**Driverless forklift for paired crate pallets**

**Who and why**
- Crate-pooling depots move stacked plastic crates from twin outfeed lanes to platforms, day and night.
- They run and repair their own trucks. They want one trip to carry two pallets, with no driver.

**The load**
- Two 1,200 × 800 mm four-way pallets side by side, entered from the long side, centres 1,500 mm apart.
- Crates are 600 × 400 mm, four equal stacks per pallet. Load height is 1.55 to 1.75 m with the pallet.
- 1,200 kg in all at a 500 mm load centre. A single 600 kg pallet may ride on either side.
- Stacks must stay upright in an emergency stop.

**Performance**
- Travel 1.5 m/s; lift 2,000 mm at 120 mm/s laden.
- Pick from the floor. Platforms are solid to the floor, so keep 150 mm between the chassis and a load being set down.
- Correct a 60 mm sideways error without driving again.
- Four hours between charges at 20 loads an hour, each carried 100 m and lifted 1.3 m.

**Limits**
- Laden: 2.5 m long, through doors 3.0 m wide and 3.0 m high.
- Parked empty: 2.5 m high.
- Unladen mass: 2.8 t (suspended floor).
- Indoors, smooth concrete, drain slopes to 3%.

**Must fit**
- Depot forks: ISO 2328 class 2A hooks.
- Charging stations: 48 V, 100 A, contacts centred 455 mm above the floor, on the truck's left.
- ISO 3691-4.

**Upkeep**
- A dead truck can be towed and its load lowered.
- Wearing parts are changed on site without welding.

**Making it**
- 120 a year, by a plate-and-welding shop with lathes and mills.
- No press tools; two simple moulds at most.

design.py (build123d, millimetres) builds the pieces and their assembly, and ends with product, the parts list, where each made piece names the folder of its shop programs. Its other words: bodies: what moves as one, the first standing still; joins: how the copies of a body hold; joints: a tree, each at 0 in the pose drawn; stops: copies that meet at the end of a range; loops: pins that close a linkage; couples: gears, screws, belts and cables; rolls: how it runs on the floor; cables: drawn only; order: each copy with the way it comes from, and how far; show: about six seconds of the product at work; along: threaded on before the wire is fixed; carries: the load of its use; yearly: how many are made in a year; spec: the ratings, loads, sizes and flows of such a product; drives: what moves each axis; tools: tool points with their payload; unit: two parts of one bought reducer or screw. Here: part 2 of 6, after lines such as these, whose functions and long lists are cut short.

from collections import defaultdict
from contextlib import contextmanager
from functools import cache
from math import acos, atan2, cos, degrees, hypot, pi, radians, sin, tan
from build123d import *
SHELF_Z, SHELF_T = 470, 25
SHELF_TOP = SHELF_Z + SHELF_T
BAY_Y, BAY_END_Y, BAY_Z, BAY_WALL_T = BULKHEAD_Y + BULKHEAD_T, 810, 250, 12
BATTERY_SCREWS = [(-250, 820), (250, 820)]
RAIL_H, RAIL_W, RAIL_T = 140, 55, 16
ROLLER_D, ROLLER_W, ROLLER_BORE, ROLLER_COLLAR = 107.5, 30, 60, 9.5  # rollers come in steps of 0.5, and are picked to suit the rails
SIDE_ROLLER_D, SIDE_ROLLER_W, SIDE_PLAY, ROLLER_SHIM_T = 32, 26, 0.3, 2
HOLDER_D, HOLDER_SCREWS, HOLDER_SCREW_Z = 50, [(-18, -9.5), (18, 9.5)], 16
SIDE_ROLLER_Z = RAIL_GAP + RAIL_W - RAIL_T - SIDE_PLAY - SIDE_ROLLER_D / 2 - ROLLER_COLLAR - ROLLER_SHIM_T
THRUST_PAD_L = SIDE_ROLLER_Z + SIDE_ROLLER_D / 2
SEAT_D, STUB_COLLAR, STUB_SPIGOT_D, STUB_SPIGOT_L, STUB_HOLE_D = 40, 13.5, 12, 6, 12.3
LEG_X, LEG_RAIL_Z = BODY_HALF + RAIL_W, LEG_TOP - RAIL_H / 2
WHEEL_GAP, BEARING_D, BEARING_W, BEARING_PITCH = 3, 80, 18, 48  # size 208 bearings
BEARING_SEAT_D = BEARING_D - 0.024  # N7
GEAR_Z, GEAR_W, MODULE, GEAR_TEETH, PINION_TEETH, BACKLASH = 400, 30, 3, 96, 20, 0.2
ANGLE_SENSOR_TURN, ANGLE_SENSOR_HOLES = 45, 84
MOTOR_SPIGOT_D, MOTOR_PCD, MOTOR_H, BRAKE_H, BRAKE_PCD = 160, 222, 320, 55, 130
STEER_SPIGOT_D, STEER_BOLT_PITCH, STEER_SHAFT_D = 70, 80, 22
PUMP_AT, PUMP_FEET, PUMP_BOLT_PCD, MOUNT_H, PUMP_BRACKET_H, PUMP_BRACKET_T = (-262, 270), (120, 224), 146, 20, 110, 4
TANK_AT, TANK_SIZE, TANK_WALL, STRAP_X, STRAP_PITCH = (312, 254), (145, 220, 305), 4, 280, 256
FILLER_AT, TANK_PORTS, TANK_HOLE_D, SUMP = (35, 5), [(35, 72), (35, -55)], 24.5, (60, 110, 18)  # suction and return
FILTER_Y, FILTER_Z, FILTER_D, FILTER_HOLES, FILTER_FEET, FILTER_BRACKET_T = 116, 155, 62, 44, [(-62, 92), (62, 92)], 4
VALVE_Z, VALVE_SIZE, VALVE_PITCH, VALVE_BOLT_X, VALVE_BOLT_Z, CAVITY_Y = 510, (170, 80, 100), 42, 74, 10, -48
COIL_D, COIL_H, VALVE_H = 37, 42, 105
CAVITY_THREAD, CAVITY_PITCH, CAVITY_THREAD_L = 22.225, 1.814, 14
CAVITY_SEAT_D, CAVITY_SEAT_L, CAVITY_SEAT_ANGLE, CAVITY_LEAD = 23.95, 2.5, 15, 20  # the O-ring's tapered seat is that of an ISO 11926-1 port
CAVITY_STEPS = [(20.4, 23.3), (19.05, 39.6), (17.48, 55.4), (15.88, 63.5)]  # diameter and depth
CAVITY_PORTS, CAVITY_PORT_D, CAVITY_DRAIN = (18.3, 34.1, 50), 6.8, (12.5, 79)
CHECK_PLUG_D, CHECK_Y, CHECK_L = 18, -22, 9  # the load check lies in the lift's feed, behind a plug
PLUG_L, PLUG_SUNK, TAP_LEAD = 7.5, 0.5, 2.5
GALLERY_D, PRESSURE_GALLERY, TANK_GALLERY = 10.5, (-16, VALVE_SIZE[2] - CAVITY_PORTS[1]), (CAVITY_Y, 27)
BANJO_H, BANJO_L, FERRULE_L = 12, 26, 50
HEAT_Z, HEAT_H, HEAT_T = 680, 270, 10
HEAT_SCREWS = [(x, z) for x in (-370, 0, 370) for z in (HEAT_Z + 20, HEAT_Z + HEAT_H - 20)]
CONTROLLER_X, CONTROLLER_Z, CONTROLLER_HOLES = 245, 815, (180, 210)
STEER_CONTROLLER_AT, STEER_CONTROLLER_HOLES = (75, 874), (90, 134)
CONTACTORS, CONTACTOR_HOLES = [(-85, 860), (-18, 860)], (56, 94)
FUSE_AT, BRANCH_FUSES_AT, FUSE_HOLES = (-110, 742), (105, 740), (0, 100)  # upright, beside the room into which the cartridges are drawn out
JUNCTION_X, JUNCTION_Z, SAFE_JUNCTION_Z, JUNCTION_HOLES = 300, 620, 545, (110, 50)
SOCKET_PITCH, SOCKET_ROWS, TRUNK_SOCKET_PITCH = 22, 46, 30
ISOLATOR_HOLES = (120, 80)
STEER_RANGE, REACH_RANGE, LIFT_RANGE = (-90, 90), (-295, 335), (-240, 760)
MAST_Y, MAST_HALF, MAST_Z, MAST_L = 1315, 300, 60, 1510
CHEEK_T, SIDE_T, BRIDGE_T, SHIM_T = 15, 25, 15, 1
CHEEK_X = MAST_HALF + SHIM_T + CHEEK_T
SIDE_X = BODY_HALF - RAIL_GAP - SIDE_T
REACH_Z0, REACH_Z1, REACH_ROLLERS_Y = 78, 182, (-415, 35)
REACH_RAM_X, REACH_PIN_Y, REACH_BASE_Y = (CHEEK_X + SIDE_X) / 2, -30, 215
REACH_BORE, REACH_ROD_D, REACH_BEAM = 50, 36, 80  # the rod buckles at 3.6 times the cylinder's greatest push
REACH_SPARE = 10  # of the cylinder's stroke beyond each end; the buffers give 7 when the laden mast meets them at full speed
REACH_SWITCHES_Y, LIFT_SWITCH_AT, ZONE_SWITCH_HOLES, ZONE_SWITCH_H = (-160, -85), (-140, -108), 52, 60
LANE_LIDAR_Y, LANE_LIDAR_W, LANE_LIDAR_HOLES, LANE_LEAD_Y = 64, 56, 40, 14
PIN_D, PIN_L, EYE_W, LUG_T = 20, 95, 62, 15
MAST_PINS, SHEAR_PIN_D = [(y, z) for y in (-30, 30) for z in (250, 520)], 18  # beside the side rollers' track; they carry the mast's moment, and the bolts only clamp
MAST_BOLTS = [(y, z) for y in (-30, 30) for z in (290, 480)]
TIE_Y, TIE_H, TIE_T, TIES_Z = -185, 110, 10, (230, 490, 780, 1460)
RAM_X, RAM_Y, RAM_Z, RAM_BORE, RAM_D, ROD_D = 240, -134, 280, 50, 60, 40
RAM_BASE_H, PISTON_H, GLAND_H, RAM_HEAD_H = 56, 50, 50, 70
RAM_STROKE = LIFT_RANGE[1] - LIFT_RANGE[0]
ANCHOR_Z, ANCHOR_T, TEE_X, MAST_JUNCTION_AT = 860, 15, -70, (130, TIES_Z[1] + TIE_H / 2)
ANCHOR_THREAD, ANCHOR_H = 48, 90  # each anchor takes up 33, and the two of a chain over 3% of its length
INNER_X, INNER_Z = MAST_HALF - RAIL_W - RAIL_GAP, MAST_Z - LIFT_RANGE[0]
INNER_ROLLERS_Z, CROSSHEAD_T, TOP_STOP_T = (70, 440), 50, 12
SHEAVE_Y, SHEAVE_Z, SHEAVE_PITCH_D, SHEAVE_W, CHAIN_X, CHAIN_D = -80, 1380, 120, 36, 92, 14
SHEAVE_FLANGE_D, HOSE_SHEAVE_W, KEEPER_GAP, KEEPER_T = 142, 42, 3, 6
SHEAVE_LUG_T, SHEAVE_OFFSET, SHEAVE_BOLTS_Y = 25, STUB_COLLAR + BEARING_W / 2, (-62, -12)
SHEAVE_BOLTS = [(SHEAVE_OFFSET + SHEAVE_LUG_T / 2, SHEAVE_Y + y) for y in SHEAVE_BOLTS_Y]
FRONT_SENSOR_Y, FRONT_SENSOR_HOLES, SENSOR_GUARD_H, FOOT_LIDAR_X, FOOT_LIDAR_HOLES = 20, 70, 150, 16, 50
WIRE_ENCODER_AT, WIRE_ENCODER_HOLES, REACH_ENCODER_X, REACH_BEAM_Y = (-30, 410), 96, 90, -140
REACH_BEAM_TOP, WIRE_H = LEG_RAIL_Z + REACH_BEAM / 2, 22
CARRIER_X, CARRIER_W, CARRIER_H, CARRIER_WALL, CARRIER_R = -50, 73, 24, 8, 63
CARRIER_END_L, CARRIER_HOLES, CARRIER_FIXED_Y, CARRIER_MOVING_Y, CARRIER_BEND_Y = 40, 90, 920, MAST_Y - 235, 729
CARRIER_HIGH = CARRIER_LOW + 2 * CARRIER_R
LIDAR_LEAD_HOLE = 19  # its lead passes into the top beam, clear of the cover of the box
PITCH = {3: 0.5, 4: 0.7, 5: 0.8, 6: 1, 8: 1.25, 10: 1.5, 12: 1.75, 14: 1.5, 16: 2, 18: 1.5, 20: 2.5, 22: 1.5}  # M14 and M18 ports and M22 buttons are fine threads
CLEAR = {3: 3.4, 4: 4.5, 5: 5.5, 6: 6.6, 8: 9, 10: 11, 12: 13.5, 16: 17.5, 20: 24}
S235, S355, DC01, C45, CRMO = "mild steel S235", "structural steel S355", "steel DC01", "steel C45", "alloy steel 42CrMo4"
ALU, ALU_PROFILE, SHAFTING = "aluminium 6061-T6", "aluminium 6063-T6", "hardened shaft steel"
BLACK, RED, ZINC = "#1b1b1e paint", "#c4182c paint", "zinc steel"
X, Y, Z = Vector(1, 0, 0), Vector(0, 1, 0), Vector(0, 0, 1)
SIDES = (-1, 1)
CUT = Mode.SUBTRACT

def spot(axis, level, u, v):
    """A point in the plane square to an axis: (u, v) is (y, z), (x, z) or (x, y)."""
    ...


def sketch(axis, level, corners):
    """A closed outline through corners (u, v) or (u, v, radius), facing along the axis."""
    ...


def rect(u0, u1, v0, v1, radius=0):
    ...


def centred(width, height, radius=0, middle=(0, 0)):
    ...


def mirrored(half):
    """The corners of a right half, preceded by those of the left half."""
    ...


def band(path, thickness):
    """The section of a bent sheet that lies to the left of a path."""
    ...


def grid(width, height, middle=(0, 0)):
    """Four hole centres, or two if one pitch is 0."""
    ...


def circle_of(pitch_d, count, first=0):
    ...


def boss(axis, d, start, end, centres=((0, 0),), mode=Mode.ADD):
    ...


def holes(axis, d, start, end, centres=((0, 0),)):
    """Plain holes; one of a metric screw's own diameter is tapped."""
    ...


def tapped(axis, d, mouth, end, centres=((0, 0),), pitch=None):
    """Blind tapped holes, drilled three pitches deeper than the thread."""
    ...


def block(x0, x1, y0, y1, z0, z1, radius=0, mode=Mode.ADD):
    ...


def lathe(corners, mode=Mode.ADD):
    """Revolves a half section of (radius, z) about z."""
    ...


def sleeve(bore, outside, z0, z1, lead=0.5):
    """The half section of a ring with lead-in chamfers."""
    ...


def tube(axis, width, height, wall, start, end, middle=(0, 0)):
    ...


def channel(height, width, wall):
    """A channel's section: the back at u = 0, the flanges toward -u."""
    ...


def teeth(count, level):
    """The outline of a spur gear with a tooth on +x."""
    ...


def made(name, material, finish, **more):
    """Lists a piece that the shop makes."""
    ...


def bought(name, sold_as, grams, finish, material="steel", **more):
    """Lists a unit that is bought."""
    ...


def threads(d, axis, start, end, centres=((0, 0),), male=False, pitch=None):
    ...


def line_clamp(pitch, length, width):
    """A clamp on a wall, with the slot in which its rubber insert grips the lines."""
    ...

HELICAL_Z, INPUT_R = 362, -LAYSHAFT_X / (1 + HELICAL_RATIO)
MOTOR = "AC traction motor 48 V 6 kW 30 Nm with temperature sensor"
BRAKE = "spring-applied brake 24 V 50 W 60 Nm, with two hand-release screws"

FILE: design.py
@bought("Drive motor", MOTOR, 34000, "#26282b paint", threads=threads(8, "z", MOTOR_H, MOTOR_H - 16, circle_of(BRAKE_PCD, 3, 90)))
def make_drive_motor():
    spigot = MOTOR_SPIGOT_D / 2
    with BuildPart() as part:
        lathe([(15.05, -12), (spigot - 1, -12), (spigot, -11), (spigot, 0), (120, 0), (120, 15), (98, 15), (98, 50), (92, 50), (92, 235), (98, 235),
               (98, MOTOR_H, 12), (15.05, MOTOR_H), (15.05, 290), (55.5, 290), (55.5, 30), (15.05, 30)])
        block(-100, 100, -100, 100, -12, MOTOR_H, mode=Mode.INTERSECT)  # square flange
        for u, v in circle_of(196, 18):  # cooling slots of the end shield
            holes("z", 10, 250, 300, [(u, v)])
        block(-45, 45, -110, -90, 240, 280, 4)  # terminal board
        boss("y", 8, -122, -110, [(x, 260) for x in (-28, 0, 28)])
        holes("z", CLEAR[10], 0, 15, circle_of(MOTOR_PCD, 4, 45))
        holes("z", 8, MOTOR_H - 16, MOTOR_H, circle_of(BRAKE_PCD, 3, 90))
    return part.part


@bought("Drive rotor", MOTOR, 14000, "steel")
def make_drive_rotor():
    low, top = HELICAL_Z + 48 - SHELF_TOP, MOTOR_H + BRAKE_H + 25
    shoulder = low + 34  # 4 clear of the gearbox input, so that the motor seats on its flange alone
    with BuildPart() as part:
        lathe([(0, low), (11.5, low), (12.48, low + 1), (12.48, shoulder), (15, shoulder), (15, 31), (25, 31), (25, 60), (55, 60), (55, 260), (25, 260),
               (25, 289), (15, 289), (15, MOTOR_H + 2), (12.48, MOTOR_H + 2), (12.48, MOTOR_H + BRAKE_H), (6, MOTOR_H + BRAKE_H), (6, top), (0, top)])
        for z0, z1 in ((low + 3, low + 28), (MOTOR_H + 2, MOTOR_H + 14)):  # its keys, DIN 6885 8 x 7
            block(8.5, 15.4, -3.98, 3.98, z0, z1)
    return part.part


@bought("Brake", BRAKE, 5200, "steel", threads=threads(4, "z", BRAKE_H, BRAKE_H - 10, grid(72, 0)))
def make_brake():
    with BuildPart() as part:
        lathe([(56, 0), (75, 0), (75, BRAKE_H, 3), (16, BRAKE_H), (16, 14.3), (56, 14.3)])
        boss("z", 6, BRAKE_H, BRAKE_H + 3, grid(116, 0))  # screwed down, they draw the armature back, and the truck can be towed
        extrude([Pos(u, v) * sketch("z", BRAKE_H + 3, circle_of(11.5, 6)) for u, v in grid(116, 0)], 4)
        holes("z", CLEAR[8], 0, BRAKE_H, circle_of(BRAKE_PCD, 3, 90))
        holes("z", 4, BRAKE_H - 10, BRAKE_H, grid(72, 0))
    return part.part


@bought("Brake disc", BRAKE, 500, "#4a4038 plastic")
def make_brake_disc():
    with BuildPart() as part:
        lathe(sleeve(25, 110, 2, 14))
        block(0, 15.8, -4, 4, 2, 14, mode=CUT)
    return part.part


@bought("Drive encoder", "hollow-shaft safety encoder 24 V 1024 lines, with two outputs", 250, "aluminium", "aluminium")
def make_drive_encoder():
    with BuildPart() as part:
        lathe([(6.1, 0), (42, 0), (42, 3), (29, 3), (29, 34, 2), (0, 34), (0, 28), (6.1, 28)])
        boss("y", 12, 22, 40, grid(18, 0, (0, 18)))  # M12 plugs
        holes("z", CLEAR[4], 0, 3, grid(72, 0))
    return part.part


STEER_MOTOR = "planetary gearmotor 50:1, permanent magnet 48 V 0.5 kW, with absolute encoder"
STEER_SHAFT_END = GEAR_Z - SHELF_TOP


@bought("Steering motor", STEER_MOTOR, 8500, "aluminium", "aluminium")
def make_steering_motor():
    spigot = STEER_SPIGOT_D / 2
    with BuildPart() as part:
        lathe([(13.05, -20), (spigot - 1, -20), (spigot, -19), (spigot, 0), (44, 0), (44, 90), (41, 90), (41, 105), (48, 105), (48, 260, 6), (30, 260),
               (30, 290, 3), (0, 290), (0, 61), (30.5, 61), (30.5, 19.5), (13.05, 19.5)])
        block(-49, 49, -49, 49, 0, 12, 8)
        holes("z", 26.1, 0, 12)
        boss("y", 18, 44, 62, [(0, 235)])  # power plug
        boss("y", 12, 26, 42, [(0, 275)])  # encoder plug
        holes("z", CLEAR[8], 0, 12, grid(STEER_BOLT_PITCH, STEER_BOLT_PITCH))
    return part.part


@bought("Steering shaft", STEER_MOTOR, 1200, "steel", threads=threads(8, "z", STEER_SHAFT_END, STEER_SHAFT_END + 20))
def make_steering_shaft():
    r, low = STEER_SHAFT_D / 2, STEER_SHAFT_END
    with BuildPart() as part:
        lathe([(0, low), (r - 1, low), (r, low + 1), (r, low + GEAR_W + 1), (13, low + GEAR_W + 1), (13, 20), (30, 20), (30, 60), (0, 60)])
        block(7.5, 13.5, -2.98, 2.98, low + 3, low + 28)  # its key, DIN 6885 6 x 6 x 25
        holes("z", 8, low, low + 20)
    return part.part


STEER_SENSOR = "slewing ring encoder 24 V, two-channel, absolute multi-turn, with its measuring pinion, module 3, 20 teeth"
MEASURING_Z, MEASURING_W = GEAR_Z + 12, 14


@bought("Angle sensor", STEER_SENSOR, 260, "aluminium", "aluminium")
def make_angle_sensor():
    low = GEAR_Z + GEAR_W + 2 - SHELF_Z
    with BuildPart() as part:
        block(-18, 18, -ANGLE_SENSOR_HOLES / 2 - 8, ANGLE_SENSOR_HOLES / 2 + 8, -5, 0, 6)
        boss("z", 35, low, -5)
        boss("x", 12, 15, 30, [(0, -20)])  # M12 plug
        lathe([(0, low), (5.05, low), (5.05, low + 5.9), (8.05, low + 5.9), (8.05, low + 20.1), (0, low + 20.1)], CUT)
        holes("z", CLEAR[6], -5, 0, grid(0, ANGLE_SENSOR_HOLES))
    return part.part


@bought("Measuring pinion", STEER_SENSOR, 70, "black plastic", "PA6")
def make_measuring_pinion():
    neck = GEAR_Z + GEAR_W + 8 - MEASURING_Z
    with BuildPart() as part:
        extrude(teeth(PINION_TEETH, 0), MEASURING_W)
        lathe([(0, MEASURING_W), (5, MEASURING_W), (5, neck), (8, neck), (8, neck + 14), (0, neck + 14)])
    return part.part


@made("Pinion washer", S355, ZINC)
def make_pinion_washer():
    with BuildPart() as part:
        lathe([(CLEAR[8] / 2, 0), (16.5, 0), (17, 0.5), (17, 4.5), (16.5, 5), (CLEAR[8] / 2, 5)])
    return part.part


# ---------------------------------------------------------------- hydraulics and power electrics
PUMP_UNIT = "pump unit: AC motor 48 V 8.6 kW with an 8 cm3 gear pump and its relief valve, sealed at 125 bar"
PUMP_BOLTS, PUMP_TIE_BOLTS, GEAR_PUMP_L = circle_of(PUMP_BOLT_PCD, 4, 45), [(-28, -26), (28, 26)], 100
VALVES_X = (-VALVE_PITCH, 0, VALVE_PITCH)
CAVITIES = [(x, CAVITY_Y) for x in VALVES_X]
WORK_PORTS = [(x, VALVE_SIZE[2] - depth) for x in VALVES_X for depth in CAVITY_PORTS[::-2]][1:]  # the lift is single-acting


@bought("Pump mount", "rubber mount 30 x 20, M8 stud and M8 socket", 45, "black rubber", "rubber NR",
        threads=threads(8, "z", 0, -18, male=True) + threads(8, "z", MOUNT_H, MOUNT_H - 11))
def make_pump_mount():
    with BuildPart() as part:
        lathe([(0, -18), (4, -18), (4, 0), (15, 0), (15, MOUNT_H), (4, MOUNT_H), (4, MOUNT_H - 11), (0, MOUNT_H - 11)])
    return part.part


@made("Pump bracket", S235, BLACK)
def make_pump_bracket():
    t, top = PUMP_BRACKET_T, PUMP_BRACKET_H
    with BuildPart() as part:
        extrude(sketch("x", -80, band(mirrored([(76, top - t, t), (76, 0, 2 * t), (130, 0)]), t)), 160)
        extrude(sketch("z", top - t, centred(92, 82, 10)), t, mode=CUT)
        holes("z", CLEAR[8], top - t, top, PUMP_BOLTS)
        holes("z", CLEAR[8], 0, t, grid(*PUMP_FEET))
    return part.part


@bought("Pump motor", PUMP_UNIT, 30000, "#26282b paint", threads=threads(8, "z", 0, 16, PUMP_BOLTS + PUMP_TIE_BOLTS))
def make_pump_motor():
    with BuildPart() as part:
        lathe([(0, 0), (85, 0), (85, 45), (80, 45), (80, 215), (85, 215), (85, 285, 12), (0, 285)])
        holes("z", 10, 228, 268, circle_of(170, 16))
        block(78, 97, -40, 40, 225, 262, 4)  # terminal board
        boss("x", 8, 97, 108, [(y, 244) for y in (-25, 0, 25)])
        holes("z", 8, 0, 16, PUMP_BOLTS + PUMP_TIE_BOLTS)
    return part.part


@bought("Gear pump", PUMP_UNIT, 2800, "aluminium", "aluminium")
def make_gear_pump():
    with BuildPart() as part:
        block(-42, 42, -38, 38, -GEAR_PUMP_L, 0, 12)
        holes("z", CLEAR[8], -GEAR_PUMP_L, 0, PUMP_TIE_BOLTS)
        boss("x", 22, 42, 45, [(-12, -45), (12, -75)])  # pressure and suction ports
    return part.part


def tank_body(inset):
    width, depth, height = (size - 2 * inset for size in TANK_SIZE)
    with BuildPart() as part:
        block(-width / 2, width / 2, -depth / 2, depth / 2, inset, inset + height)
        fillet(part.edges(), 20 - inset)
        block(inset - SUMP[0] / 2, SUMP[0] / 2 - inset, inset - SUMP[1] / 2, SUMP[1] / 2 - inset, inset - SUMP[2], inset, 20 - inset)  # it locates the tank in the shelf
        fillet(part.edges().group_by(Axis.Z)[0], 8 - inset)
        fillet(part.faces().filter_by(Plane.XY).sort_by(Axis.Z)[1].inner_wires()[0].edges(), 2 + inset)
    return part.part


@made("Tank", "HDPE", "#e8e6dc plastic")
def make_tank():
    outside, inside, top = tank_body(0), tank_body(TANK_WALL), TANK_SIZE[2]
    with BuildPart() as part:
        add(outside)
        add(inside, mode=CUT)
        holes("z", TANK_HOLE_D, top - TANK_WALL, top, [FILLER_AT, *TANK_PORTS])
    return part.part


def barb():
    """The neck of a fitting that snaps into the tank's wall, from below up to its flange."""
    r, under = TANK_HOLE_D / 2, -TANK_WALL - 0.6
    return [(r - 1.5, under - 7), (r + 0.6, under), (r - 0.05, under), (r - 0.05, 0), (16, 0)]


@bought("Filler cap", "snap-in filler neck with a screw cap and breather filter", 60, "#c4182c plastic", "PA6")
def make_filler_cap():
    with BuildPart() as part:
        lathe([(0, barb()[0][1]), *barb(), (16, 6), (22, 6), (22, 26, 5), (0, 26)])
    return part.part


@bought("Dip pipe", "snap-in tank pipe, bore 16, with strainer", 70, "black plastic", "PA6")
def make_dip_pipe():
    with BuildPart() as part:
        lathe([(8, -285), (11.5, -285), (11.5, -245), (10, -245), (10, -14), *barb(), (16, 5), (9.5, 5), (9.5, 22), (8, 22)])
    return part.part


@bought("Return pipe", "snap-in tank pipe, bore 16, with diffuser", 70, "black plastic", "PA6")
def make_return_pipe():  # the oil leaves it under the lowest level, toward the wall away from the suction
    with BuildPart() as part:
        lathe([(0, -285), (11.5, -285), (11.5, -230), (10, -230), (10, -14), *barb(), (16, 5), (9.5, 5), (9.5, 22), (8, 22), (8, -282), (0, -282)])
        holes("y", 11, -12, 0, [(0, z) for z in (-274, -259, -244)])
    return part.part


FILTER_HEAD, FILTER_PORT_L = (76, 44), 12


@bought("Return filter", "spin-on return filter 10 micron, 30 l/min, with bypass and clogging indicator", 800, "#d8d8d2 paint", "aluminium",
        threads=threads(8, "y", 0, -14, grid(FILTER_HOLES, 0)))
def make_return_filter():
    (half, top), middle = (size / 2 for size in FILTER_HEAD), -FILTER_D / 2 - 3
    with BuildPart() as part:
        boss("z", FILTER_D, -top - 100, -top, [(0, middle)])
        fillet(part.edges().group_by(Axis.Z)[0], 8)
        block(-half, half, -FILTER_D - 4, 0, -top, top, 6)
        boss("x", 20, half, half + FILTER_PORT_L, [(middle, 0)])  # inlet
        boss("z", 20, top, top + FILTER_PORT_L, [(0, middle)])  # outlet
        holes("y", 8, -14, 0, grid(FILTER_HOLES, 0))
    return part.part


@made("Filter bracket", S235, BLACK)
def make_filter_bracket():
    t, half = FILTER_BRACKET_T, FILTER_FEET[1][0] + 13
    with BuildPart() as part:
        extrude(sketch("x", -half, band([(FILTER_Y - 40, 0), (FILTER_Y + t, 0, 2 * t), (FILTER_Y + t, FILTER_Z + 18)], t)), 2 * half)
        holes("z", CLEAR[8], 0, t, FILTER_FEET)
        holes("y", CLEAR[8], FILTER_Y, FILTER_Y + t, grid(FILTER_HOLES, 0, (0, FILTER_Z)))
    return part.part


@made("Tank strap", DC01, ZINC)
def make_tank_strap():
    half, top, t = TANK_SIZE[1] / 2, TANK_SIZE[2], 2
    with BuildPart() as part:
        extrude(sketch("x", -15, band(mirrored([(half, top, 16), (half, 0, 4), (STRAP_PITCH / 2 + 14, 0)]), t)), 30)
        holes("z", CLEAR[8], 0, t, grid(0, STRAP_PITCH))
    return part.part


def cavity_tapers():
    """The cones of a cavity from its mouth down, each from (radius, z) to (radius, z): the O-ring's seat, the thread's chamfer and the seals' lead-ins."""
    seat, core = (CAVITY_SEAT_D / 2 - CAVITY_SEAT_L * tan(radians(CAVITY_SEAT_ANGLE)), -CAVITY_SEAT_L), CAVITY_STEPS[0][0] / 2
    leads = [((d / 2, -depth), (next_d / 2, -depth - (d - next_d) / 2 / tan(radians(CAVITY_LEAD)))) for (d, depth), (next_d, _) in zip(CAVITY_STEPS, CAVITY_STEPS[1:])]
    return [((CAVITY_SEAT_D / 2, 0), seat), (seat, (core, seat[1] - seat[0] + core)), *leads]


def cavity():
    """The room of one cartridge, down from z = 0; each seal meets only its own land."""
    nose_d, floor = CAVITY_STEPS[-1]
    with BuildPart() as part:
        lathe([(0, 0), *dict.fromkeys(corner for taper in cavity_tapers() for corner in taper), (nose_d / 2, -floor), (0, -floor)])
        for d, depth in ((CAVITY_THREAD, CAVITY_THREAD_L), CAVITY_DRAIN):
            boss("z", d, -depth, 0)
    return part.part


@made("Valve block", ALU, "aluminium")
def make_valve_block():
    (length, depth, height), room = VALVE_SIZE, cavity()
    feeds = [(x, PRESSURE_GALLERY[1]) for x in VALVES_X]
    with BuildPart() as part:
        block(-length / 2, length / 2, -depth, 0, 0, height)
        with Locations(*[(x, y, height) for x, y in CAVITIES]):
            add(room, mode=CUT)
        for s, gallery in zip(SIDES, (PRESSURE_GALLERY, TANK_GALLERY)):  # pressure passes behind the cartridges, and the return under them
            holes("x", GALLERY_D, s * length / 2, -s * (VALVE_PITCH + 10), [gallery])
            tapped("x", 14, s * length / 2, s * (length / 2 - 12), [gallery])
        holes("y", CAVITY_PORT_D, CAVITY_Y, 0, feeds)
        for d, places in ((CHECK_PLUG_D, feeds[:1]), (8, feeds[1:])):  # for their plugs
            holes("y", d, -PLUG_SUNK - PLUG_L - TAP_LEAD, 0, places)
        holes("y", core := CHECK_PLUG_D - PITCH[CHECK_PLUG_D], CHECK_Y, 0, feeds[:1])
        with Locations(Plane(spot("y", CHECK_Y, *feeds[0]), z_dir=-Y)):  # the drill's point leads the load check into its thread
            Cone(core / 2, 0, 0.3 * core, align=(Align.CENTER, Align.CENTER, Align.MIN), mode=CUT)
        for d, run_out in ((14, TAP_LEAD), (14 - PITCH[14], 2 * TAP_LEAD)):
            holes("y", d, CHECK_Y, CHECK_Y - CHECK_L - run_out, feeds[:1])
        holes("y", CAVITY_PORT_D, -depth, CAVITY_Y, WORK_PORTS)
        tapped("y", 14, -depth, -depth + 12, WORK_PORTS)
        holes("y", CLEAR[8], -depth, 0, grid(2 * VALVE_BOLT_X, 0, (0, VALVE_BOLT_Z)))
    return part.part


@bought("Screw plug", "socket screw plug M8 with sealing coat, 250 bar", 2, ZINC, threads=threads(8, "z", 0, -PLUG_L, male=True))
def make_screw_plug():
    return make_screw(SET, 8, PLUG_L)


@bought("Check plug", "socket screw plug M18 x 1.5 with sealing coat, 250 bar", 12, ZINC, threads=threads(CHECK_PLUG_D, "z", 0, -PLUG_L, male=True))
def make_check_plug():
    with BuildPart() as part:
        boss("z", CHECK_PLUG_D, -PLUG_L, 0)
        extrude(sketch("z", 0, circle_of(9.2, 6)), -4, mode=CUT)
    return part.part


@bought("Load check", "screw-in non-return valve M14 x 1.5, 20 l/min, 500 bar", 6, "steel", threads=threads(14, "z", 0, -CHECK_L, male=True))
def make_load_check():  # no oil runs back from the rams to the pump or to another function; its ball is left out
    with BuildPart() as part:
        lathe(sleeve(6, 14, -CHECK_L, 0))
    return part.part


CARTRIDGE_THREAD = threads(CAVITY_THREAD, "z", -CAVITY_SEAT_L - 0.5, 1.5 - CAVITY_THREAD_L, male=True, pitch=CAVITY_PITCH)


@bought("Spool valve", "4/3 proportional cartridge valve for cavity C-10-4, 210 bar, with its O-rings and two coils 24 V 20 W", 750, "black plastic", threads=CARTRIDGE_THREAD)
def make_spool_valve():
    neck, nose = 6.5, 1.5 - CAVITY_STEPS[-1][1]
    with BuildPart() as part:
        lathe([(0, nose), (neck, nose), (neck, 0), (13.5, 0), (13.5, 9), (9, 9), (9, VALVE_H), (0, VALVE_H)])
        for z in (9, 11 + COIL_H):
            boss("z", COIL_D, z, z + COIL_H)
        boss("z", CAVITY_THREAD, 1.5 - CAVITY_THREAD_L, 0)
        for (_, step), (d, _) in zip(CAVITY_STEPS, CAVITY_STEPS[1:]):  # the sealed lands; the oil runs round the necks between them
            boss("z", d - 0.04, -step - 6.5, -step)
        block(-9, 9, -32, -16, COIL_H, COIL_H + 20, 2)  # four-way Deutsch socket
    return part.part


@bought("Lift valve", "3/3 proportional seat valve that holds the load, for cavity C-10-4, 210 bar, with its O-rings, two coils 24 V 20 W and a manual override for lowering", 790,
        "black plastic", threads=CARTRIDGE_THREAD)
def make_lift_valve():  # with the covers off, its spring-return knob lets the forks down slowly without power
    valve = make_spool_valve()
    with BuildPart() as part:
        add(valve)
        lathe([(0, VALVE_H), (4, VALVE_H), (4, VALVE_H + 8), (12, VALVE_H + 8), (12, VALVE_H + 20, 3), (0, VALVE_H + 20)])
    return part.part


@bought("Hose fitting", "straight fitting with a taper stud M14 x 1.5 and a 24 degree cone, DIN 2353 8L", 40, ZINC, threads=threads(14, "z", 0, -9, male=True))
def make_hose_fitting():
    with BuildPart() as part:
        extrude(sketch("z", 0, circle_of(21.9, 6)), 8)
        boss("z", 14, -9, 18)
        holes("z", 6, -9, 18)
    return part.part


@bought("Banjo fitting", "banjo fitting with hollow bolt M14 x 1.5, sealing rings and a 24 degree cone, DIN 2353 8L", 75, ZINC, threads=threads(14, "z", 0, -9, male=True))
def make_banjo_fitting():
    with BuildPart() as part:
        boss("z", 14, -9, 0)
        boss("z", 22, 0, 22)
        extrude(sketch("z", 22, circle_of(21.9, 6)), 6)
        boss("x", 14, 0, BANJO_L, [(0, BANJO_H)])
        holes("z", 7, -9, BANJO_H + 4)
        holes("x", 6, 0, BANJO_L, [(0, BANJO_H)])
    return part.part


@made("Heat plate", ALU, "aluminium")
def make_heat_plate():
    with BuildPart() as part:
        extrude(sketch("y", -HEAT_T, rect(-385, 385, HEAT_Z, HEAT_Z + HEAT_H, 6)), HEAT_T)
        holes("y", CLEAR[8], -HEAT_T, 0, HEAT_SCREWS)
        holes("y", 6, -HEAT_T, 0, [c for s in SIDES for c in grid(*CONTROLLER_HOLES, (s * CONTROLLER_X, CONTROLLER_Z))])
        holes("y", 5, -HEAT_T, 0, grid(*STEER_CONTROLLER_HOLES, STEER_CONTROLLER_AT) + grid(*FUSE_HOLES, FUSE_AT) + grid(*FUSE_HOLES, BRANCH_FUSES_AT))
        holes("y", 5, -HEAT_T, 0, [c for place in CONTACTORS for c in grid(0, CONTACTOR_HOLES[1], place)])
    return part.part


def flanged_unit(pitches, screw, size, foot=6, studs=(), plugs=(), fins=0):
    """A housing on a foot with screw holes, standing on z = 0, with terminal studs and plugs on its face."""
    width, height, depth = size
    foot_w, foot_h = max(width, pitches[0] + 3 * screw), max(height, pitches[1] + 3 * screw)
    with BuildPart() as part:
        block(-foot_w / 2, foot_w / 2, -foot_h / 2, foot_h / 2, 0, foot, 3)
        block(-width / 2, width / 2, -height / 2, height / 2, foot, depth, 6)
        for k in range(fins):
            x = (k + 1) * width / (fins + 1) - width / 2
            block(x - 3, x + 3, -height / 2 + 30, height / 2, depth - 6, depth, mode=CUT)
        if studs:
            boss("z", 12, depth, depth + 10, studs)
        for x, y in plugs:
            block(x - 12, x + 12, y - 7, y + 7, depth, depth + 10, 2)
        holes("z", CLEAR[screw], 0, foot, grid(*pitches))
    return part.part


@bought("Motor controller", "AC motor controller 48 V 350 A with CAN, key input and precharge", 2900, "#9a9c9e plastic", "aluminium")
def make_motor_controller():
    return flanged_unit(CONTROLLER_HOLES, 6, (196, 188, 60), 12, [(x, -60) for x in (-40, 0, 40)] + [(-30, 65), (30, 65)], [(0, 10)])


@bought("Steering controller", "servo controller 48 V 40 A with CAN, key input and precharge", 700, "#9a9c9e plastic", "aluminium")
def make_steering_controller():
    return flanged_unit(STEER_CONTROLLER_HOLES, 5, (104, 116, 45), 8, [(-25, 40), (25, 40)], [(-25, -35), (25, -35)])


@bought("Contactor", "main contactor 48 V 400 A, coil 24 V, with mirror contact", 900, "black plastic", "bakelite")
def make_contactor():
    return flanged_unit((0, CONTACTOR_HOLES[1]), 5, (CONTACTOR_HOLES[0], 76, 60), 4, [(0, -22), (0, 22)])


@bought("Fuse", "strip fuse 300 A in its holder", 160, "black plastic", "bakelite")
def make_fuse():
    return flanged_unit(FUSE_HOLES, 5, (32, 84, 28), 8, grid(0, 60))


@bought("Branch fuses", "holder with two 58 V fuses: 40 A for the steering, 15 A for the controls", 140, "black plastic", "bakelite")
def make_branch_fuses():
    return flanged_unit(FUSE_HOLES, 5, (48, 84, 28), 8, grid(24, 60))


def socket_at(k, row):
    """A socket on the face of a box: rows 1 and -1 have four M12 sockets each, and row 0 three M23 sockets for the trunks."""
    return ((k - 1.5) * SOCKET_PITCH, row * SOCKET_ROWS / 2) if row else ((k - 1) * TRUNK_SOCKET_PITCH, 0)


@bought("Junction box", "junction box 60 V with eight M12 sockets, 4 A, and three 19-way M23 sockets, 8 A", 450, "#2c2e31 plastic", "PBT-GF30")
def make_junction_box():
    case = flanged_unit((JUNCTION_HOLES[0], 0), 6, (92, JUNCTION_HOLES[1] + 14, 28), 6, [socket_at(k, row) for k in range(4) for row in SIDES])
    with BuildPart() as part:
        add(case)
        boss("z", 23, 28, 38, [socket_at(k, 0) for k in range(3)])
    return part.part


@bought("Safe module", "safe field module 24 V for CANopen Safety, with eight two-channel M12 ports, each limited to 2.5 A, and three M23 sockets", 500, "#e0b818 plastic", "PBT-GF30")
def make_safe_module():
    return make_junction_box()


@bought("Horn", "disc horn 24 V 1 A", 220, "black paint", threads=threads(8, "z", 0, -14, male=True))
def make_horn():
    with BuildPart() as part:
        lathe([(0, -14), (4, -14), (4, 0), (12, 0), (12, 8), (30, 10), (36, 26), (36, 32, 3), (14, 34), (0, 34)])
    return part.part


@bought("Isolator", "enclosed battery isolator switch 48 V 400 A, breaks under load, with lockable handle", 900, "#d21a1a plastic", "PA6")
def make_isolator():
    case = flanged_unit(ISOLATOR_HOLES, 6, (100, 100, 60))
    with BuildPart() as part:
        add(case)
        boss("z", 66, 60, 68)
        block(-8, 8, -40, 40, 68, 90, 6)
        holes("z", 50, 0, 20)  # the room of its studs
    return part.part


BATTERY_HALF, BATTERY_DEPTH, BATTERY_H = 340, 280, 650


@bought("Battery", "LiFePO4 traction battery 48 V 200 Ah in a steel case, with protection, thermistor, CAN and a fused, switched charge port", 250000, "#3a3d42 paint",
        threads=threads(10, "y", 0, -24, [(x, z - BAY_Z) for x, z in BATTERY_SCREWS]))
def make_battery():
    with BuildPart() as part:
        block(-BATTERY_HALF, BATTERY_HALF, -BATTERY_DEPTH, 0, 0, BATTERY_H, 6)
        for s in SIDES:  # lifting eyes
            extrude(sketch("x", s * (BATTERY_HALF - 20) - 4, [(-180, BATTERY_H), (-100, BATTERY_H), (-110, BATTERY_H + 55, 20), (-170, BATTERY_H + 55, 20)]), 8)
        holes("x", 28, -BATTERY_HALF, BATTERY_HALF, [(-140, BATTERY_H + 28)])
        block(-85, 25, -170, -100, BATTERY_H, BATTERY_H + 85, 6)  # 320 A plug
        holes("y", 10, -24, 0, [(x, z - BAY_Z) for x, z in BATTERY_SCREWS])
    return part.part


# ---------------------------------------------------------------- reach carriage
ROLLER = "mast guide roller bearing 60 x 107.5 x 30"
SIDE_ROLLER = "side-thrust needle roller bearing 32 x 26 in its holder, static rating 36 kN"


@bought("Roller inner ring", ROLLER, 480, "steel")
def make_roller_inner_ring():
    with BuildPart() as part:
        lathe(sleeve(ROLLER_BORE, 80, 0, ROLLER_W - 1))
    return part.part


@bought("Roller outer ring", ROLLER, 930, "steel")
def make_roller_outer_ring():
    with BuildPart() as part:
        lathe([(40.05, 0), (ROLLER_D / 2, 0, 2), (ROLLER_D / 2, ROLLER_W, 4), (40.05, ROLLER_W)])
    return part.part


@bought("Side roller holder", SIDE_ROLLER, 230, "steel")
def make_side_roller_holder():
    r, half, top = HOLDER_D / 2 - 0.05, SIDE_ROLLER_W / 2 + 0.1, ROLLER_W - 4
    with BuildPart() as part:
        lathe([(0, 0), (r - 0.5, 0), (r, 0.5), (r, top), (0, top)])
        block(-half, half, -SIDE_ROLLER_D / 2 - 0.5, SIDE_ROLLER_D / 2 + 0.5, 0, top, mode=CUT)
        boss("x", 14, -half, half, [(0, SIDE_ROLLER_Z)])
        holes("z", CLEAR[4], 0, top, HOLDER_SCREWS)
        holes("z", 7.6, HOLDER_SCREW_Z, top, HOLDER_SCREWS)
    return part.part


@bought("Side roller", SIDE_ROLLER, 130, "steel")
def make_side_roller():  # it runs on the web of the rail
    with BuildPart() as part:
        lathe(sleeve(14.06, SIDE_ROLLER_D, -SIDE_ROLLER_W / 2, SIDE_ROLLER_W / 2))
    return part.part


def thrust_pad_blank():
    r, top = HOLDER_D / 2 - 0.05, THRUST_PAD_L
    with BuildPart() as part:
        lathe([(0, 0), (r - 0.5, 0), (r, 0.5), (r, top - 1), (r - 2.5, top), (0, top)])
    return part.part


@made("Thrust pad", "phosphor bronze", "bronze")
def make_thrust_pad():  # it slides on the greased web of a mast rail; one stack on one pair of forks presses it with 14 kN, or 10 MPa
    blank, top = thrust_pad_blank(), THRUST_PAD_L
    with BuildPart() as part:
        add(blank)
        holes("z", CLEAR[4], 0, top, HOLDER_SCREWS)
        holes("z", 7.5, HOLDER_SCREW_Z, top, HOLDER_SCREWS)
    return part.part

@made("Roller shim", DC01, "steel")
def make_roller_shim():  # chosen from 0.5 to 4 thick, to suit the width of the two weldments
    with BuildPart() as part:
        boss("z", HOLDER_D - 0.6, 0, ROLLER_SHIM_T)
        holes("z", CLEAR[4], 0, ROLLER_SHIM_T, HOLDER_SCREWS)
    return part.part


def stub(collar_d, collar, seat_d, seat_length):
    """The half section of a welded stub: spigot, collar and bearing seat."""
    spigot, low, r, end = STUB_SPIGOT_D / 2, -STUB_SPIGOT_L, seat_d / 2 + 0.008, collar + seat_length
    return [(0, low), (spigot - 1, low), (spigot, low + 1), (spigot, 0), (collar_d / 2, 0), (collar_d / 2, collar), (r, collar), (r, end - 1), (r - 1, end), (0, end)]


@made("Roller stub", S355, "steel")
def make_roller_stub():  # the welding jig clocks it by its two tapped holes
    with BuildPart() as part:
        lathe(stub(70, ROLLER_COLLAR, ROLLER_BORE, ROLLER_W - 2))
        holes("z", HOLDER_D, ROLLER_COLLAR, ROLLER_COLLAR + ROLLER_W)
        holes("z", 4, 0, ROLLER_COLLAR, HOLDER_SCREWS)
    return part.part


@made("Reach side plate", S355, BLACK)
def make_reach_side_plate():
    t = SIDE_T / 2
    with BuildPart() as part:
        extrude(sketch("x", -t, rect(REACH_ROLLERS_Y[0] - 50, 95, REACH_Z0, REACH_Z1, 12)), SIDE_T)
        holes("x", STUB_HOLE_D, -t, t, [(y, LEG_RAIL_Z) for y in REACH_ROLLERS_Y])
        holes("x", PIN_D + 0.04, -t, t, [(REACH_PIN_Y, LEG_RAIL_Z)])
        holes("z", 8, LEG_RAIL_Z, REACH_Z1, [(0, REACH_PIN_Y)])  # set screw
        holes("z", CLEAR[8], LEG_RAIL_Z + 28, REACH_Z1, [(0, REACH_PIN_Y)])
        tapped("z", 5, REACH_Z1, REACH_Z1 - 12, [c for y in REACH_SWITCHES_Y for c in grid(0, ZONE_SWITCH_HOLES, (0, y))])
    return part.part


@made("Reach cheek", S355, BLACK)
def make_reach_cheek():
    t = CHEEK_T / 2
    with BuildPart() as part:
        extrude(sketch("x", -t, [(TIE_Y - 3, REACH_Z0 - 8), (95, REACH_Z0 - 8), (95, 200), (65, 240), (65, 555, 20), (-90, 555, 20), (TIE_Y - 3, 215)]), CHEEK_T)
        holes("x", CLEAR[12], -t, t, MAST_BOLTS)
        holes("x", SHEAR_PIN_D + 0.02, -t, t, MAST_PINS)
        holes("x", PIN_D + 0.04, -t, t, [(REACH_PIN_Y, LEG_RAIL_Z)])
        holes("x", 6, -t, t, grid(WIRE_ENCODER_HOLES, 0, WIRE_ENCODER_AT))
    return part.part


@made("Reach bridge", S355, BLACK)
def make_reach_bridge():
    half = (SIDE_X - CHEEK_X) / 2
    with BuildPart() as part:
        block(-half, half, -60, 85, 0, BRIDGE_T)
        holes("z", 8, 0, BRIDGE_T, grid(0, FRONT_SENSOR_HOLES, (0, FRONT_SENSOR_Y)))
        holes("z", CLEAR[5], 0, BRIDGE_T, grid(LANE_LIDAR_HOLES, 0, (0, LANE_LIDAR_Y)))
        holes("z", LIDAR_LEAD_HOLE, 0, BRIDGE_T, [(0, LANE_LEAD_Y)])
    return part.part


@made("Reach beam", S355, BLACK)
def make_reach_beam():
    with BuildPart() as part:
        tube("x", REACH_BEAM, REACH_BEAM, 8, CHEEK_T - CHEEK_X, CHEEK_X - CHEEK_T)
        holes("z", 6, REACH_BEAM / 2 - 8, REACH_BEAM / 2, grid(WIRE_ENCODER_HOLES, 0, (REACH_ENCODER_X, 0)))
    return part.part


@made("Chain arm", S355, BLACK)
def make_chain_arm():  # it draws the energy chain
    half, t = CARRIER_HOLES / 2 + 12, CARRIER_HIGH - CARRIER_H / 2 - REACH_BEAM_TOP
    with BuildPart() as part:
        block(-half, half, -CARRIER_END_L / 2, MAST_Y + REACH_BEAM_Y - CARRIER_MOVING_Y, 0, t, 6)
        holes("z", 6, 0, t, grid(CARRIER_HOLES, 0))
    return part.part


def barrel(d, bore, rod, floor, stroke, piston, length):
    """The half section of a cylinder's barrel along z, from its base."""
    top = floor + stroke + piston
    return [(0, 0), (d / 2, 0), (d / 2, length), (rod / 2 + 0.05, length), (rod / 2 + 0.05, top), (bore / 2 + 0.05, top), (bore / 2 + 0.05, floor), (0, floor)]


def piston_rod(bore, rod, bottom, piston, end):
    """The half section of its piston and rod, in the same frame."""
    return [(0, bottom), (bore / 2, bottom), (bore / 2, bottom + piston), (rod / 2, bottom + piston), (rod / 2, end), (0, end)]


REACH_RAM = "hydraulic cylinder 50/36 x 650, double-acting, cushioned at both ends, 210 bar, eyes 20"
REACH_SPAN = MAST_Y + REACH_PIN_Y - REACH_BASE_Y


@bought("Reach barrel", REACH_RAM, 5600, BLACK)
def make_reach_barrel():
    with BuildPart() as part:
        lathe([(r, z + 14) for r, z in barrel(58, REACH_BORE, REACH_ROD_D, 15, REACH_RANGE[1] - REACH_RANGE[0] + 2 * REACH_SPARE, 35, 725)])
        boss("x", 40, -EYE_W / 2, EYE_W / 2)
        boss("y", 18, -42, -26, [(0, 60), (0, 670)])  # ports
        holes("x", PIN_D + 0.04, -EYE_W / 2, EYE_W / 2)
    return part.part


@bought("Reach rod", REACH_RAM, 6400, "chrome")
def make_reach_rod():
    with BuildPart() as part:
        lathe(piston_rod(REACH_BORE, REACH_ROD_D, 29 + REACH_SPARE - REACH_RANGE[0], 35, REACH_SPAN - 14))
        boss("x", 40, -EYE_W / 2, EYE_W / 2, [(0, REACH_SPAN)])
        holes("x", PIN_D + 0.04, -EYE_W / 2, EYE_W / 2, [(0, REACH_SPAN)])
    return part.part


@bought("Wire encoder", "two-channel safety draw-wire encoder 24 V 3 m, CANopen Safety", 650, "#2c2e31 paint", "aluminium")
def make_wire_encoder():  # a broken wire reels in past the shortest length of its axis, which is a stop
    with BuildPart() as part:
        block(-WIRE_ENCODER_HOLES / 2 - 9, WIRE_ENCODER_HOLES / 2 + 9, -34, 34, 0, 5, 4)
        block(-36, 36, -36, 36, 5, 40, 14)
        boss("z", 50, 40, 66)
        boss("y", 12, 36, 50, [(0, WIRE_H)])  # wire outlet
        holes("z", CLEAR[6], 0, 5, grid(WIRE_ENCODER_HOLES, 0))
    return part.part


WIRE_EYE_H = 18


@bought("Wire eye", "eye screw M6 for the clip of a draw-wire", 8, ZINC, threads=threads(6, "z", 0, -8, male=True))
def make_wire_eye():
    with BuildPart() as part:
        lathe([(0, -8), (3, -8), (3, 0), (6, 0), (6, 5), (0, 5)])
        boss("y", 14, -2, 2, [(0, WIRE_EYE_H - 7)])
        holes("y", 7, -2, 2, [(0, WIRE_EYE_H - 7)])
    return part.part


@made("Sensor guard", S235, BLACK)
def make_sensor_guard():  # its one pillar stands behind the lidar; the left one is turned upside down
    t = 4
    with BuildPart() as part:
        extrude(sketch("y", -60, band([(-20, 0), (58, 0, 8), (58, SENSOR_GUARD_H, 8), (-20, SENSOR_GUARD_H)], t)), 120)
        extrude(sketch("x", 58 - t, rect(-20, 80, 28, SENSOR_GUARD_H - 28, 10)), t, mode=CUT)
        holes("z", CLEAR[8], 0, SENSOR_GUARD_H, grid(0, FRONT_SENSOR_HOLES))  # the upper ones let the key through
        holes("z", CLEAR[5], 0, SENSOR_GUARD_H, grid(0, FOOT_LIDAR_HOLES, (FOOT_LIDAR_X, 0)))
        holes("z", LIDAR_LEAD_HOLE, 0, SENSOR_GUARD_H, [(0, LANE_LEAD_Y - FRONT_SENSOR_Y)])
    return part.part


@bought("Lane lidar", "compact safety lidar 24 V 4 W with two safe outputs", 250, "#2b2b2e plastic", "aluminium", threads=threads(5, "z", 0, 12, grid(LANE_LIDAR_HOLES, 0)))
def make_lane_lidar():  # it looks out between the bridges of the reach carriage, 145 over the floor, under the load and past both leg tips
    half = LANE_LIDAR_W / 2
    with BuildPart() as part:
        block(-half, half, -half, half, 0, 36, 6)
        lathe([(0, 36), (half - 2, 36), (half - 5, 70, 6), (0, 70)])
        holes("z", 5, 0, 12, grid(LANE_LIDAR_HOLES, 0))
    return part.part


@bought("Zone switch", "inductive safety switch 24 V with two safe outputs, side-sensing, range 10", 130, "#2c2e31 plastic", "PBT-GF30")
def make_zone_switch():
    return flanged_unit((ZONE_SWITCH_HOLES, 0), 5, (36, 26, ZONE_SWITCH_H), 6, [(0, 0)])


@bought("Foot lidar", "safety lidar 24 V 6 W with two safe outputs", 380, "#d4d6d8 plastic", "aluminium", threads=threads(5, "z", 0, 10, grid(0, FOOT_LIDAR_HOLES)))
def make_foot_lidar():
    with BuildPart() as part:
        block(-32, 32, -32, 32, 0, 55, 8)
        lathe([(0, 55), (30, 55), (26, 100, 12), (0, 100)])
        holes("z", 5, 0, 10, grid(0, FOOT_LIDAR_HOLES))
    return part.part


# ---------------------------------------------------------------- mast
TIE_INSIDE = MAST_HALF - TIE_T, TIE_Y + TIE_T
CHAIN_REAR_Y, CHAIN_FRONT_Y = SHEAVE_Y - SHEAVE_PITCH_D / 2, SHEAVE_Y + SHEAVE_PITCH_D / 2
RAMS = [(s * RAM_X, RAM_Y) for s in SIDES]
MAST_LINES_Y, MAST_CLAMP_PITCH = CHAIN_REAR_Y + 2, 64


@made("Outer rail", S355, BLACK)
def make_outer_rail():
    with BuildPart() as part:
        extrude(sketch("z", 0, channel(RAIL_H, RAIL_W, RAIL_T)), MAST_L)
        holes("x", 12, -RAIL_T, 0, [(y, z - MAST_Z) for y, z in MAST_BOLTS])
        holes("x", SHEAR_PIN_D + 0.02, -RAIL_T, 0, [(y, z - MAST_Z) for y, z in MAST_PINS])
        holes("x", 24.5, -RAIL_T, 0, [(REACH_PIN_Y, LEG_RAIL_Z - MAST_Z)])  # the reach cylinder's pin is drawn out through it
    return part.part


@made("Mast shim", DC01, ZINC)
def make_mast_shim():  # its thickness is chosen to suit the two weldments
    with BuildPart() as part:
        extrude(sketch("x", -SHIM_T / 2, rect(-50, 50, MAST_PINS[0][1] - 22, MAST_PINS[1][1] + 22, 5)), SHIM_T)
        holes("x", CLEAR[12], -SHIM_T, SHIM_T, MAST_BOLTS)
        holes("x", SHEAR_PIN_D + 1, -SHIM_T, SHIM_T, MAST_PINS)
    return part.part


@bought("Shear pin", "heavy spring pin ISO 8752 18 x 30", 37, "blackened steel", "spring steel")
def make_shear_pin():  # it is 18.5 to 18.9 when free, and is drawn as driven in, without its slit
    with BuildPart() as part:
        lathe(sleeve(11, SHEAR_PIN_D + 0.11, -30, 0, 1))
    return part.part


@made("Mast tie", S235, BLACK)
def make_mast_tie():
    with BuildPart() as part:
        extrude(sketch("z", 0, band(mirrored([(MAST_HALF, TIE_Y, 15 + TIE_T), (MAST_HALF, -RAIL_H / 2)]), TIE_T)), TIE_H)
        holes("y", 6, TIE_Y, TIE_INSIDE[1], [c for s in SIDES for c in grid(JUNCTION_HOLES[0], 0, (s * MAST_JUNCTION_AT[0], TIE_H / 2))])
    return part.part


def tie_plate():
    """The outline of a plate that lies inside a mast tie."""
    return mirrored([(TIE_INSIDE[0], TIE_INSIDE[1], 15), (TIE_INSIDE[0], -93)])


@made("Ram foot plate", S355, BLACK)
def make_ram_foot_plate():
    with BuildPart() as part:
        extrude(sketch("z", -25, tie_plate()), 25)
        holes("z", CLEAR[12], -25, 0, RAMS)
        holes("z", 40, -25, 0, [(0, RAM_Y)])  # hoses
        holes("z", 14, -25, 0, [(TEE_X, RAM_Y)])
        holes("z", 5, -25, 0, grid(ZONE_SWITCH_HOLES, 0, LIFT_SWITCH_AT))
    return part.part


TEE_TAIL, TEE_H, PIPE_D, PRESSURE_SENSOR_H = 37, 58, 8, 55


@bought("Hose tee", "bulkhead tee M14 x 1.5 with hose-burst valve and gauge port, DIN 2353 8L", 160, ZINC,
        threads=threads(14, "z", 0, -TEE_TAIL, male=True) + threads(14, "z", TEE_H, TEE_H - 12))
def make_hose_tee():
    with BuildPart() as part:
        block(-11, 11, -10, 10, 0, TEE_H, 3)
        boss("z", 14, -TEE_TAIL, 0)
        boss("x", 14, -24, 24, [(0, PORT_Z)])
        holes("z", 7, -TEE_TAIL, TEE_H)
        holes("z", 14, TEE_H - 12, TEE_H)
        holes("x", PIPE_D, -24, 24, [(0, PORT_Z)])
    return part.part


@bought("Pressure sensor", "two-channel pressure sensor 24 V 250 bar, M14 x 1.5", 80, "steel", threads=threads(14, "z", 0, -10, male=True))
def make_pressure_sensor():  # it weighs the load, and tells when the chains go slack
    with BuildPart() as part:
        lathe([(0, -10), (7, -10), (7, 0), (9, 0), (9, 42), (6, 42), (6, PRESSURE_SENSOR_H), (0, PRESSURE_SENSOR_H)])
        extrude(sketch("z", 0, circle_of(21.9, 6)), 8)
    return part.part


@made("Wire arm", S355, BLACK)
def make_wire_arm():
    with BuildPart() as part:
        extrude(sketch("y", -3, [(RAIL_T - INNER_X, 0), (RAIL_T - INNER_X, 24, 8), (-CHEEK_X - 30, 22, 4), (-CHEEK_X - 30, 8, 4), (-INNER_X - 6, 8), (-INNER_X, 0)]), 6)
    return part.part


@made("Anchor plate", S355, BLACK)
def make_anchor_plate():
    with BuildPart() as part:
        extrude(sketch("z", 0, tie_plate()), ANCHOR_T)
        holes("z", RAM_D + 1, 0, ANCHOR_T, RAMS)
        holes("z", CLEAR[16], 0, ANCHOR_T, [(s * CHAIN_X, CHAIN_REAR_Y) for s in SIDES])
        extrude(sketch("z", 0, centred(40, 18, 8, (0, MAST_LINES_Y))), ANCHOR_T, mode=CUT)  # hoses
        holes("z", 6, 0, ANCHOR_T, grid(MAST_CLAMP_PITCH, 0, (0, MAST_LINES_Y)))
    return part.part


@bought("Mast line clamp", "split entry clamp with strain relief, for four lines", 40, "black plastic", "PA6")
def make_mast_line_clamp():
    return line_clamp(MAST_CLAMP_PITCH, 34.5, 9.4)


@made("Inner rail", S355, BLACK)
def make_inner_rail():
    with BuildPart() as part:
        extrude(sketch("z", 0, channel(RAIL_H, RAIL_W, RAIL_T)), MAST_L)
        holes("x", STUB_HOLE_D, -STUB_SPIGOT_L - 1, 0, [(0, z) for z in INNER_ROLLERS_Z])  # blind, as the carriage's thrust pads run behind them
    return part.part


@made("Carriage stop", S355, BLACK)
def make_carriage_stop():  # it closes the top of an inner rail; the carriage goes in and out at the bottom
    with BuildPart() as part:
        block(-RAIL_W, 0, 8 - RAIL_H / 2, RAIL_H / 2 - 8, 0, TOP_STOP_T, 4)
    return part.part


@made("Inner tie", S355, BLACK)
def make_inner_tie():
    with BuildPart() as part:
        extrude(sketch("y", -20, rect(12 - INNER_X, INNER_X - 12, 12, 130, 5)), 20)
    return part.part


@made("Crosshead", S355, BLACK)
def make_crosshead():
    front = -RAIL_H / 2
    with BuildPart() as part:
        extrude(sketch("z", 0, mirrored([(280, -168, 20), (280, -100, 10), (INNER_X - 12, front)])), CROSSHEAD_T)
        holes("z", CLEAR[12], 0, CROSSHEAD_T, RAMS + SHEAVE_BOLTS)
    return part.part


SHEAVE_DROP = MAST_L - CROSSHEAD_T - SHEAVE_Z


@made("Chain lug", S355, BLACK)
def make_chain_lug():
    t, top = SHEAVE_LUG_T / 2, SHEAVE_DROP
    with BuildPart() as part:
        extrude(sketch("x", -t, [(-80, top), (-80, top - 35, 10), (-40, -40, 30), (40, -40, 30), (40, 30, 20), (8, top)]), SHEAVE_LUG_T)
        holes("x", STUB_HOLE_D, -t, t)
    return part.part


@made("Hose lug", S355, BLACK)
def make_hose_lug():  # screwed on, so that the chain sheaves can be changed
    lug = make_chain_lug()
    with BuildPart() as part:
        add(lug)
        tapped("z", 12, SHEAVE_DROP, SHEAVE_DROP - 24, [(0, y) for y in SHEAVE_BOLTS_Y])
    return part.part


@made("Sheave stub", S355, "steel")
def make_sheave_stub():
    end = STUB_COLLAR + BEARING_W - 0.5
    with BuildPart() as part:
        lathe(stub(52, STUB_COLLAR, SEAT_D, BEARING_W - 0.5))
        tapped("z", 10, end, end - 24)
    return part.part


def flanged_wheel(width, flange_d):
    seat, tread, w, flange = BEARING_SEAT_D / 2, (SHEAVE_PITCH_D - CHAIN_D) / 2, width / 2, flange_d / 2
    with BuildPart() as part:
        lathe([(35, -w), (flange, -w), (flange, 4 - w), (tread, 4 - w), (tread, w - 4), (flange, w - 4), (flange, w), (seat + 1, w), (seat, w - 1),
               (seat, -BEARING_W / 2), (35, -BEARING_W / 2)])
    return part.part


@made("Sheave", C45, "blackened steel")
def make_sheave():  # its flanges stand 4 over the chain
    return flanged_wheel(SHEAVE_W, SHEAVE_FLANGE_D)


@made("Hose sheave", C45, "blackened steel")
def make_hose_sheave():  # for two hoses and two leads
    return flanged_wheel(HOSE_SHEAVE_W, SHEAVE_PITCH_D + 10)


KEEPER_W = SHEAVE_OFFSET + SHEAVE_W / 2 + 2.5


@made("Chain keeper", S235, BLACK)
def make_chain_keeper():  # it closes the sheave's groove over the whole wrap, so that a slack chain stays in it
    r = SHEAVE_FLANGE_D / 2 + KEEPER_GAP
    flat = r * tan(radians(22.5))
    with BuildPart() as part:
        extrude(sketch("x", -KEEPER_W / 2, band(mirrored([(flat, r, 10), (r, flat, 10), (r, -15)]), KEEPER_T)), KEEPER_W)
    return part.part


@bought("Chain anchor", "anchor bolt M16 with comb and pin for leaf chain BL534", 270, ZINC, threads=threads(16, "z", ANCHOR_THREAD, -42, male=True))
def make_chain_anchor():
    with BuildPart() as part:
        boss("z", 16, -42, ANCHOR_THREAD + 4)
        block(-10, 10, -10, 10, ANCHOR_THREAD + 4, ANCHOR_H, 2)
        for x in (-5, 0, 5):  # the three inner plates of the 3 x 4 lacing, ISO 4347 LH1034
            block(x - 1.35, x + 1.35, -10, 10, ANCHOR_H - 17, ANCHOR_H, mode=CUT)
        boss("x", 5.96, -12, 12, [(0, ANCHOR_H - 8)])
    return part.part


RAM_TUBE_L = RAM_STROKE + PISTON_H - 10
GLAND_THREAD, GLAND_THREAD_L = 56, 22
PORT_Z, VENT_Z = 36, 5


@made("Ram base", S355, BLACK, threads=threads(14, "x", RAM_D / 2, RAM_D / 2 - 12, [(0, PORT_Z)]))
def make_ram_base():
    r, plug = RAM_D / 2, RAM_BORE / 2 - 0.1
    with BuildPart() as part:
        lathe([(0, 0), (r - 1, 0), (r, 1), (r, RAM_BASE_H - 6), (plug, RAM_BASE_H - 6), (plug, RAM_BASE_H - 1), (plug - 1, RAM_BASE_H), (0, RAM_BASE_H)])
        tapped("z", 12, 0, 18)
        holes("z", 6.8, PORT_Z + 1, RAM_BASE_H, [(-15, 0)])  # beside the piston's pad
        holes("x", 8.5, -20, r, [(0, PORT_Z)])
        tapped("x", 14, r, r - 12, [(0, PORT_Z)])
    return part.part


@made("Ram tube", S355, BLACK)
def make_ram_tube():
    with BuildPart() as part:
        boss("z", RAM_D, -6, RAM_TUBE_L)  # cylinder tube, sold honed to H8
        holes("z", RAM_BORE, -6, RAM_TUBE_L)
    return part.part


@made("Ram head", S355, BLACK, threads=threads(GLAND_THREAD, "z", RAM_HEAD_H - 10, RAM_HEAD_H - 10 - GLAND_THREAD_L - 4, pitch=2))
def make_ram_head():
    socket, bore, top = RAM_D / 2 + 0.1, RAM_BORE / 2 + 0.1, RAM_HEAD_H - 10
    with BuildPart() as part:
        lathe([(socket + 1, -10), (34, -10), (35, -9), (35, top - 1), (34, top), (GLAND_THREAD / 2, top), (GLAND_THREAD / 2, top - GLAND_THREAD_L - 10),
               (bore + 1.4, top - GLAND_THREAD_L - 10), (bore, top - GLAND_THREAD_L - 14), (bore, 0), (socket, 0), (socket, -9)])
        holes("y", 5, -35, -bore + 2, [(0, VENT_Z)])
    return part.part


@bought("Breather", "sintered bronze breather M5", 3, "bronze", "bronze", threads=threads(5, "z", 0, -6, male=True))
def make_breather():  # it vents the room over the piston
    with BuildPart() as part:
        extrude(sketch("z", 0, circle_of(9.2, 6)), 5)
        boss("z", 5, -6, 0)
        holes("z", 2.5, -6, 5)
    return part.part


@made("Gland", "cast iron", "blackened steel", threads=threads(GLAND_THREAD, "z", GLAND_H - 5, GLAND_H - GLAND_THREAD_L, male=True, pitch=2))
def make_gland():
    guide, nose, thread, top = ROD_D / 2 + 0.04, RAM_BORE / 2, GLAND_THREAD / 2, GLAND_H + 10
    with BuildPart() as part:
        lathe([(guide + 1, 0), (nose - 1, 0), (nose, 1), (nose, GLAND_H - GLAND_THREAD_L), (thread, GLAND_H - GLAND_THREAD_L), (thread, GLAND_H - 5),
               (thread - 1.5, GLAND_H - 5), (thread - 1.5, GLAND_H), (35, GLAND_H), (35, top - 1), (34, top), (25.5, top), (25, top - 0.5), (25, top - 7), (guide, top - 7), (guide, 1)])
        holes("z", 4.5, top - 6, top, grid(60, 0))  # pin spanner
    return part.part


@bought("Wiper", "NBR rod wiper 40 x 50 x 7 with a rubber-covered case", 12, "black rubber", "rubber NBR")
def make_wiper():
    with BuildPart() as part:
        lathe([(23, 0), (25.18, 0), (25.18, 7), (21, 10), (ROD_D / 2 + 0.02, 10), (ROD_D / 2 + 0.02, 7)])
    return part.part


SEAL_Z, SEAL_GROOVE_D, SEAL_W = 12, 40, 8  # seal housing ISO 5597, 50 x 40 x 8
WEAR_RING_Z, WEAR_GROOVE_D, WEAR_RING_W = 28, 45, 9.7  # guide ring housing ISO 10766, 50 x 45 x 9.7
STUD_FOOT, STUD_TOP = PISTON_H + 6, PISTON_H + 36


@made("Piston", "cast iron", "steel", threads=threads(20, "z", STUD_TOP, STUD_FOOT, male=True))
def make_piston():  # solid, so that no oil passes its seal by
    r, grooves = RAM_BORE / 2 - 0.25, []
    for z, d, width in ((SEAL_Z, SEAL_GROOVE_D, SEAL_W), (WEAR_RING_Z, WEAR_GROOVE_D, WEAR_RING_W)):
        grooves += [(r, z), (d / 2, z), (d / 2, z + width), (r, z + width)]
    with BuildPart() as part:
        lathe([(0, 0), (10, 0), (10, 2), (r - 1, 2), (r, 3), *grooves, (r, PISTON_H - 1),
               (r - 1, PISTON_H), (8.2, PISTON_H), (8.2, STUD_FOOT), (10, STUD_FOOT), (10, STUD_TOP - 1.5), (8.5, STUD_TOP), (0, STUD_TOP)])
        holes("z", 4.5, 2, 8, grid(0, 34))  # pin spanner
    return part.part
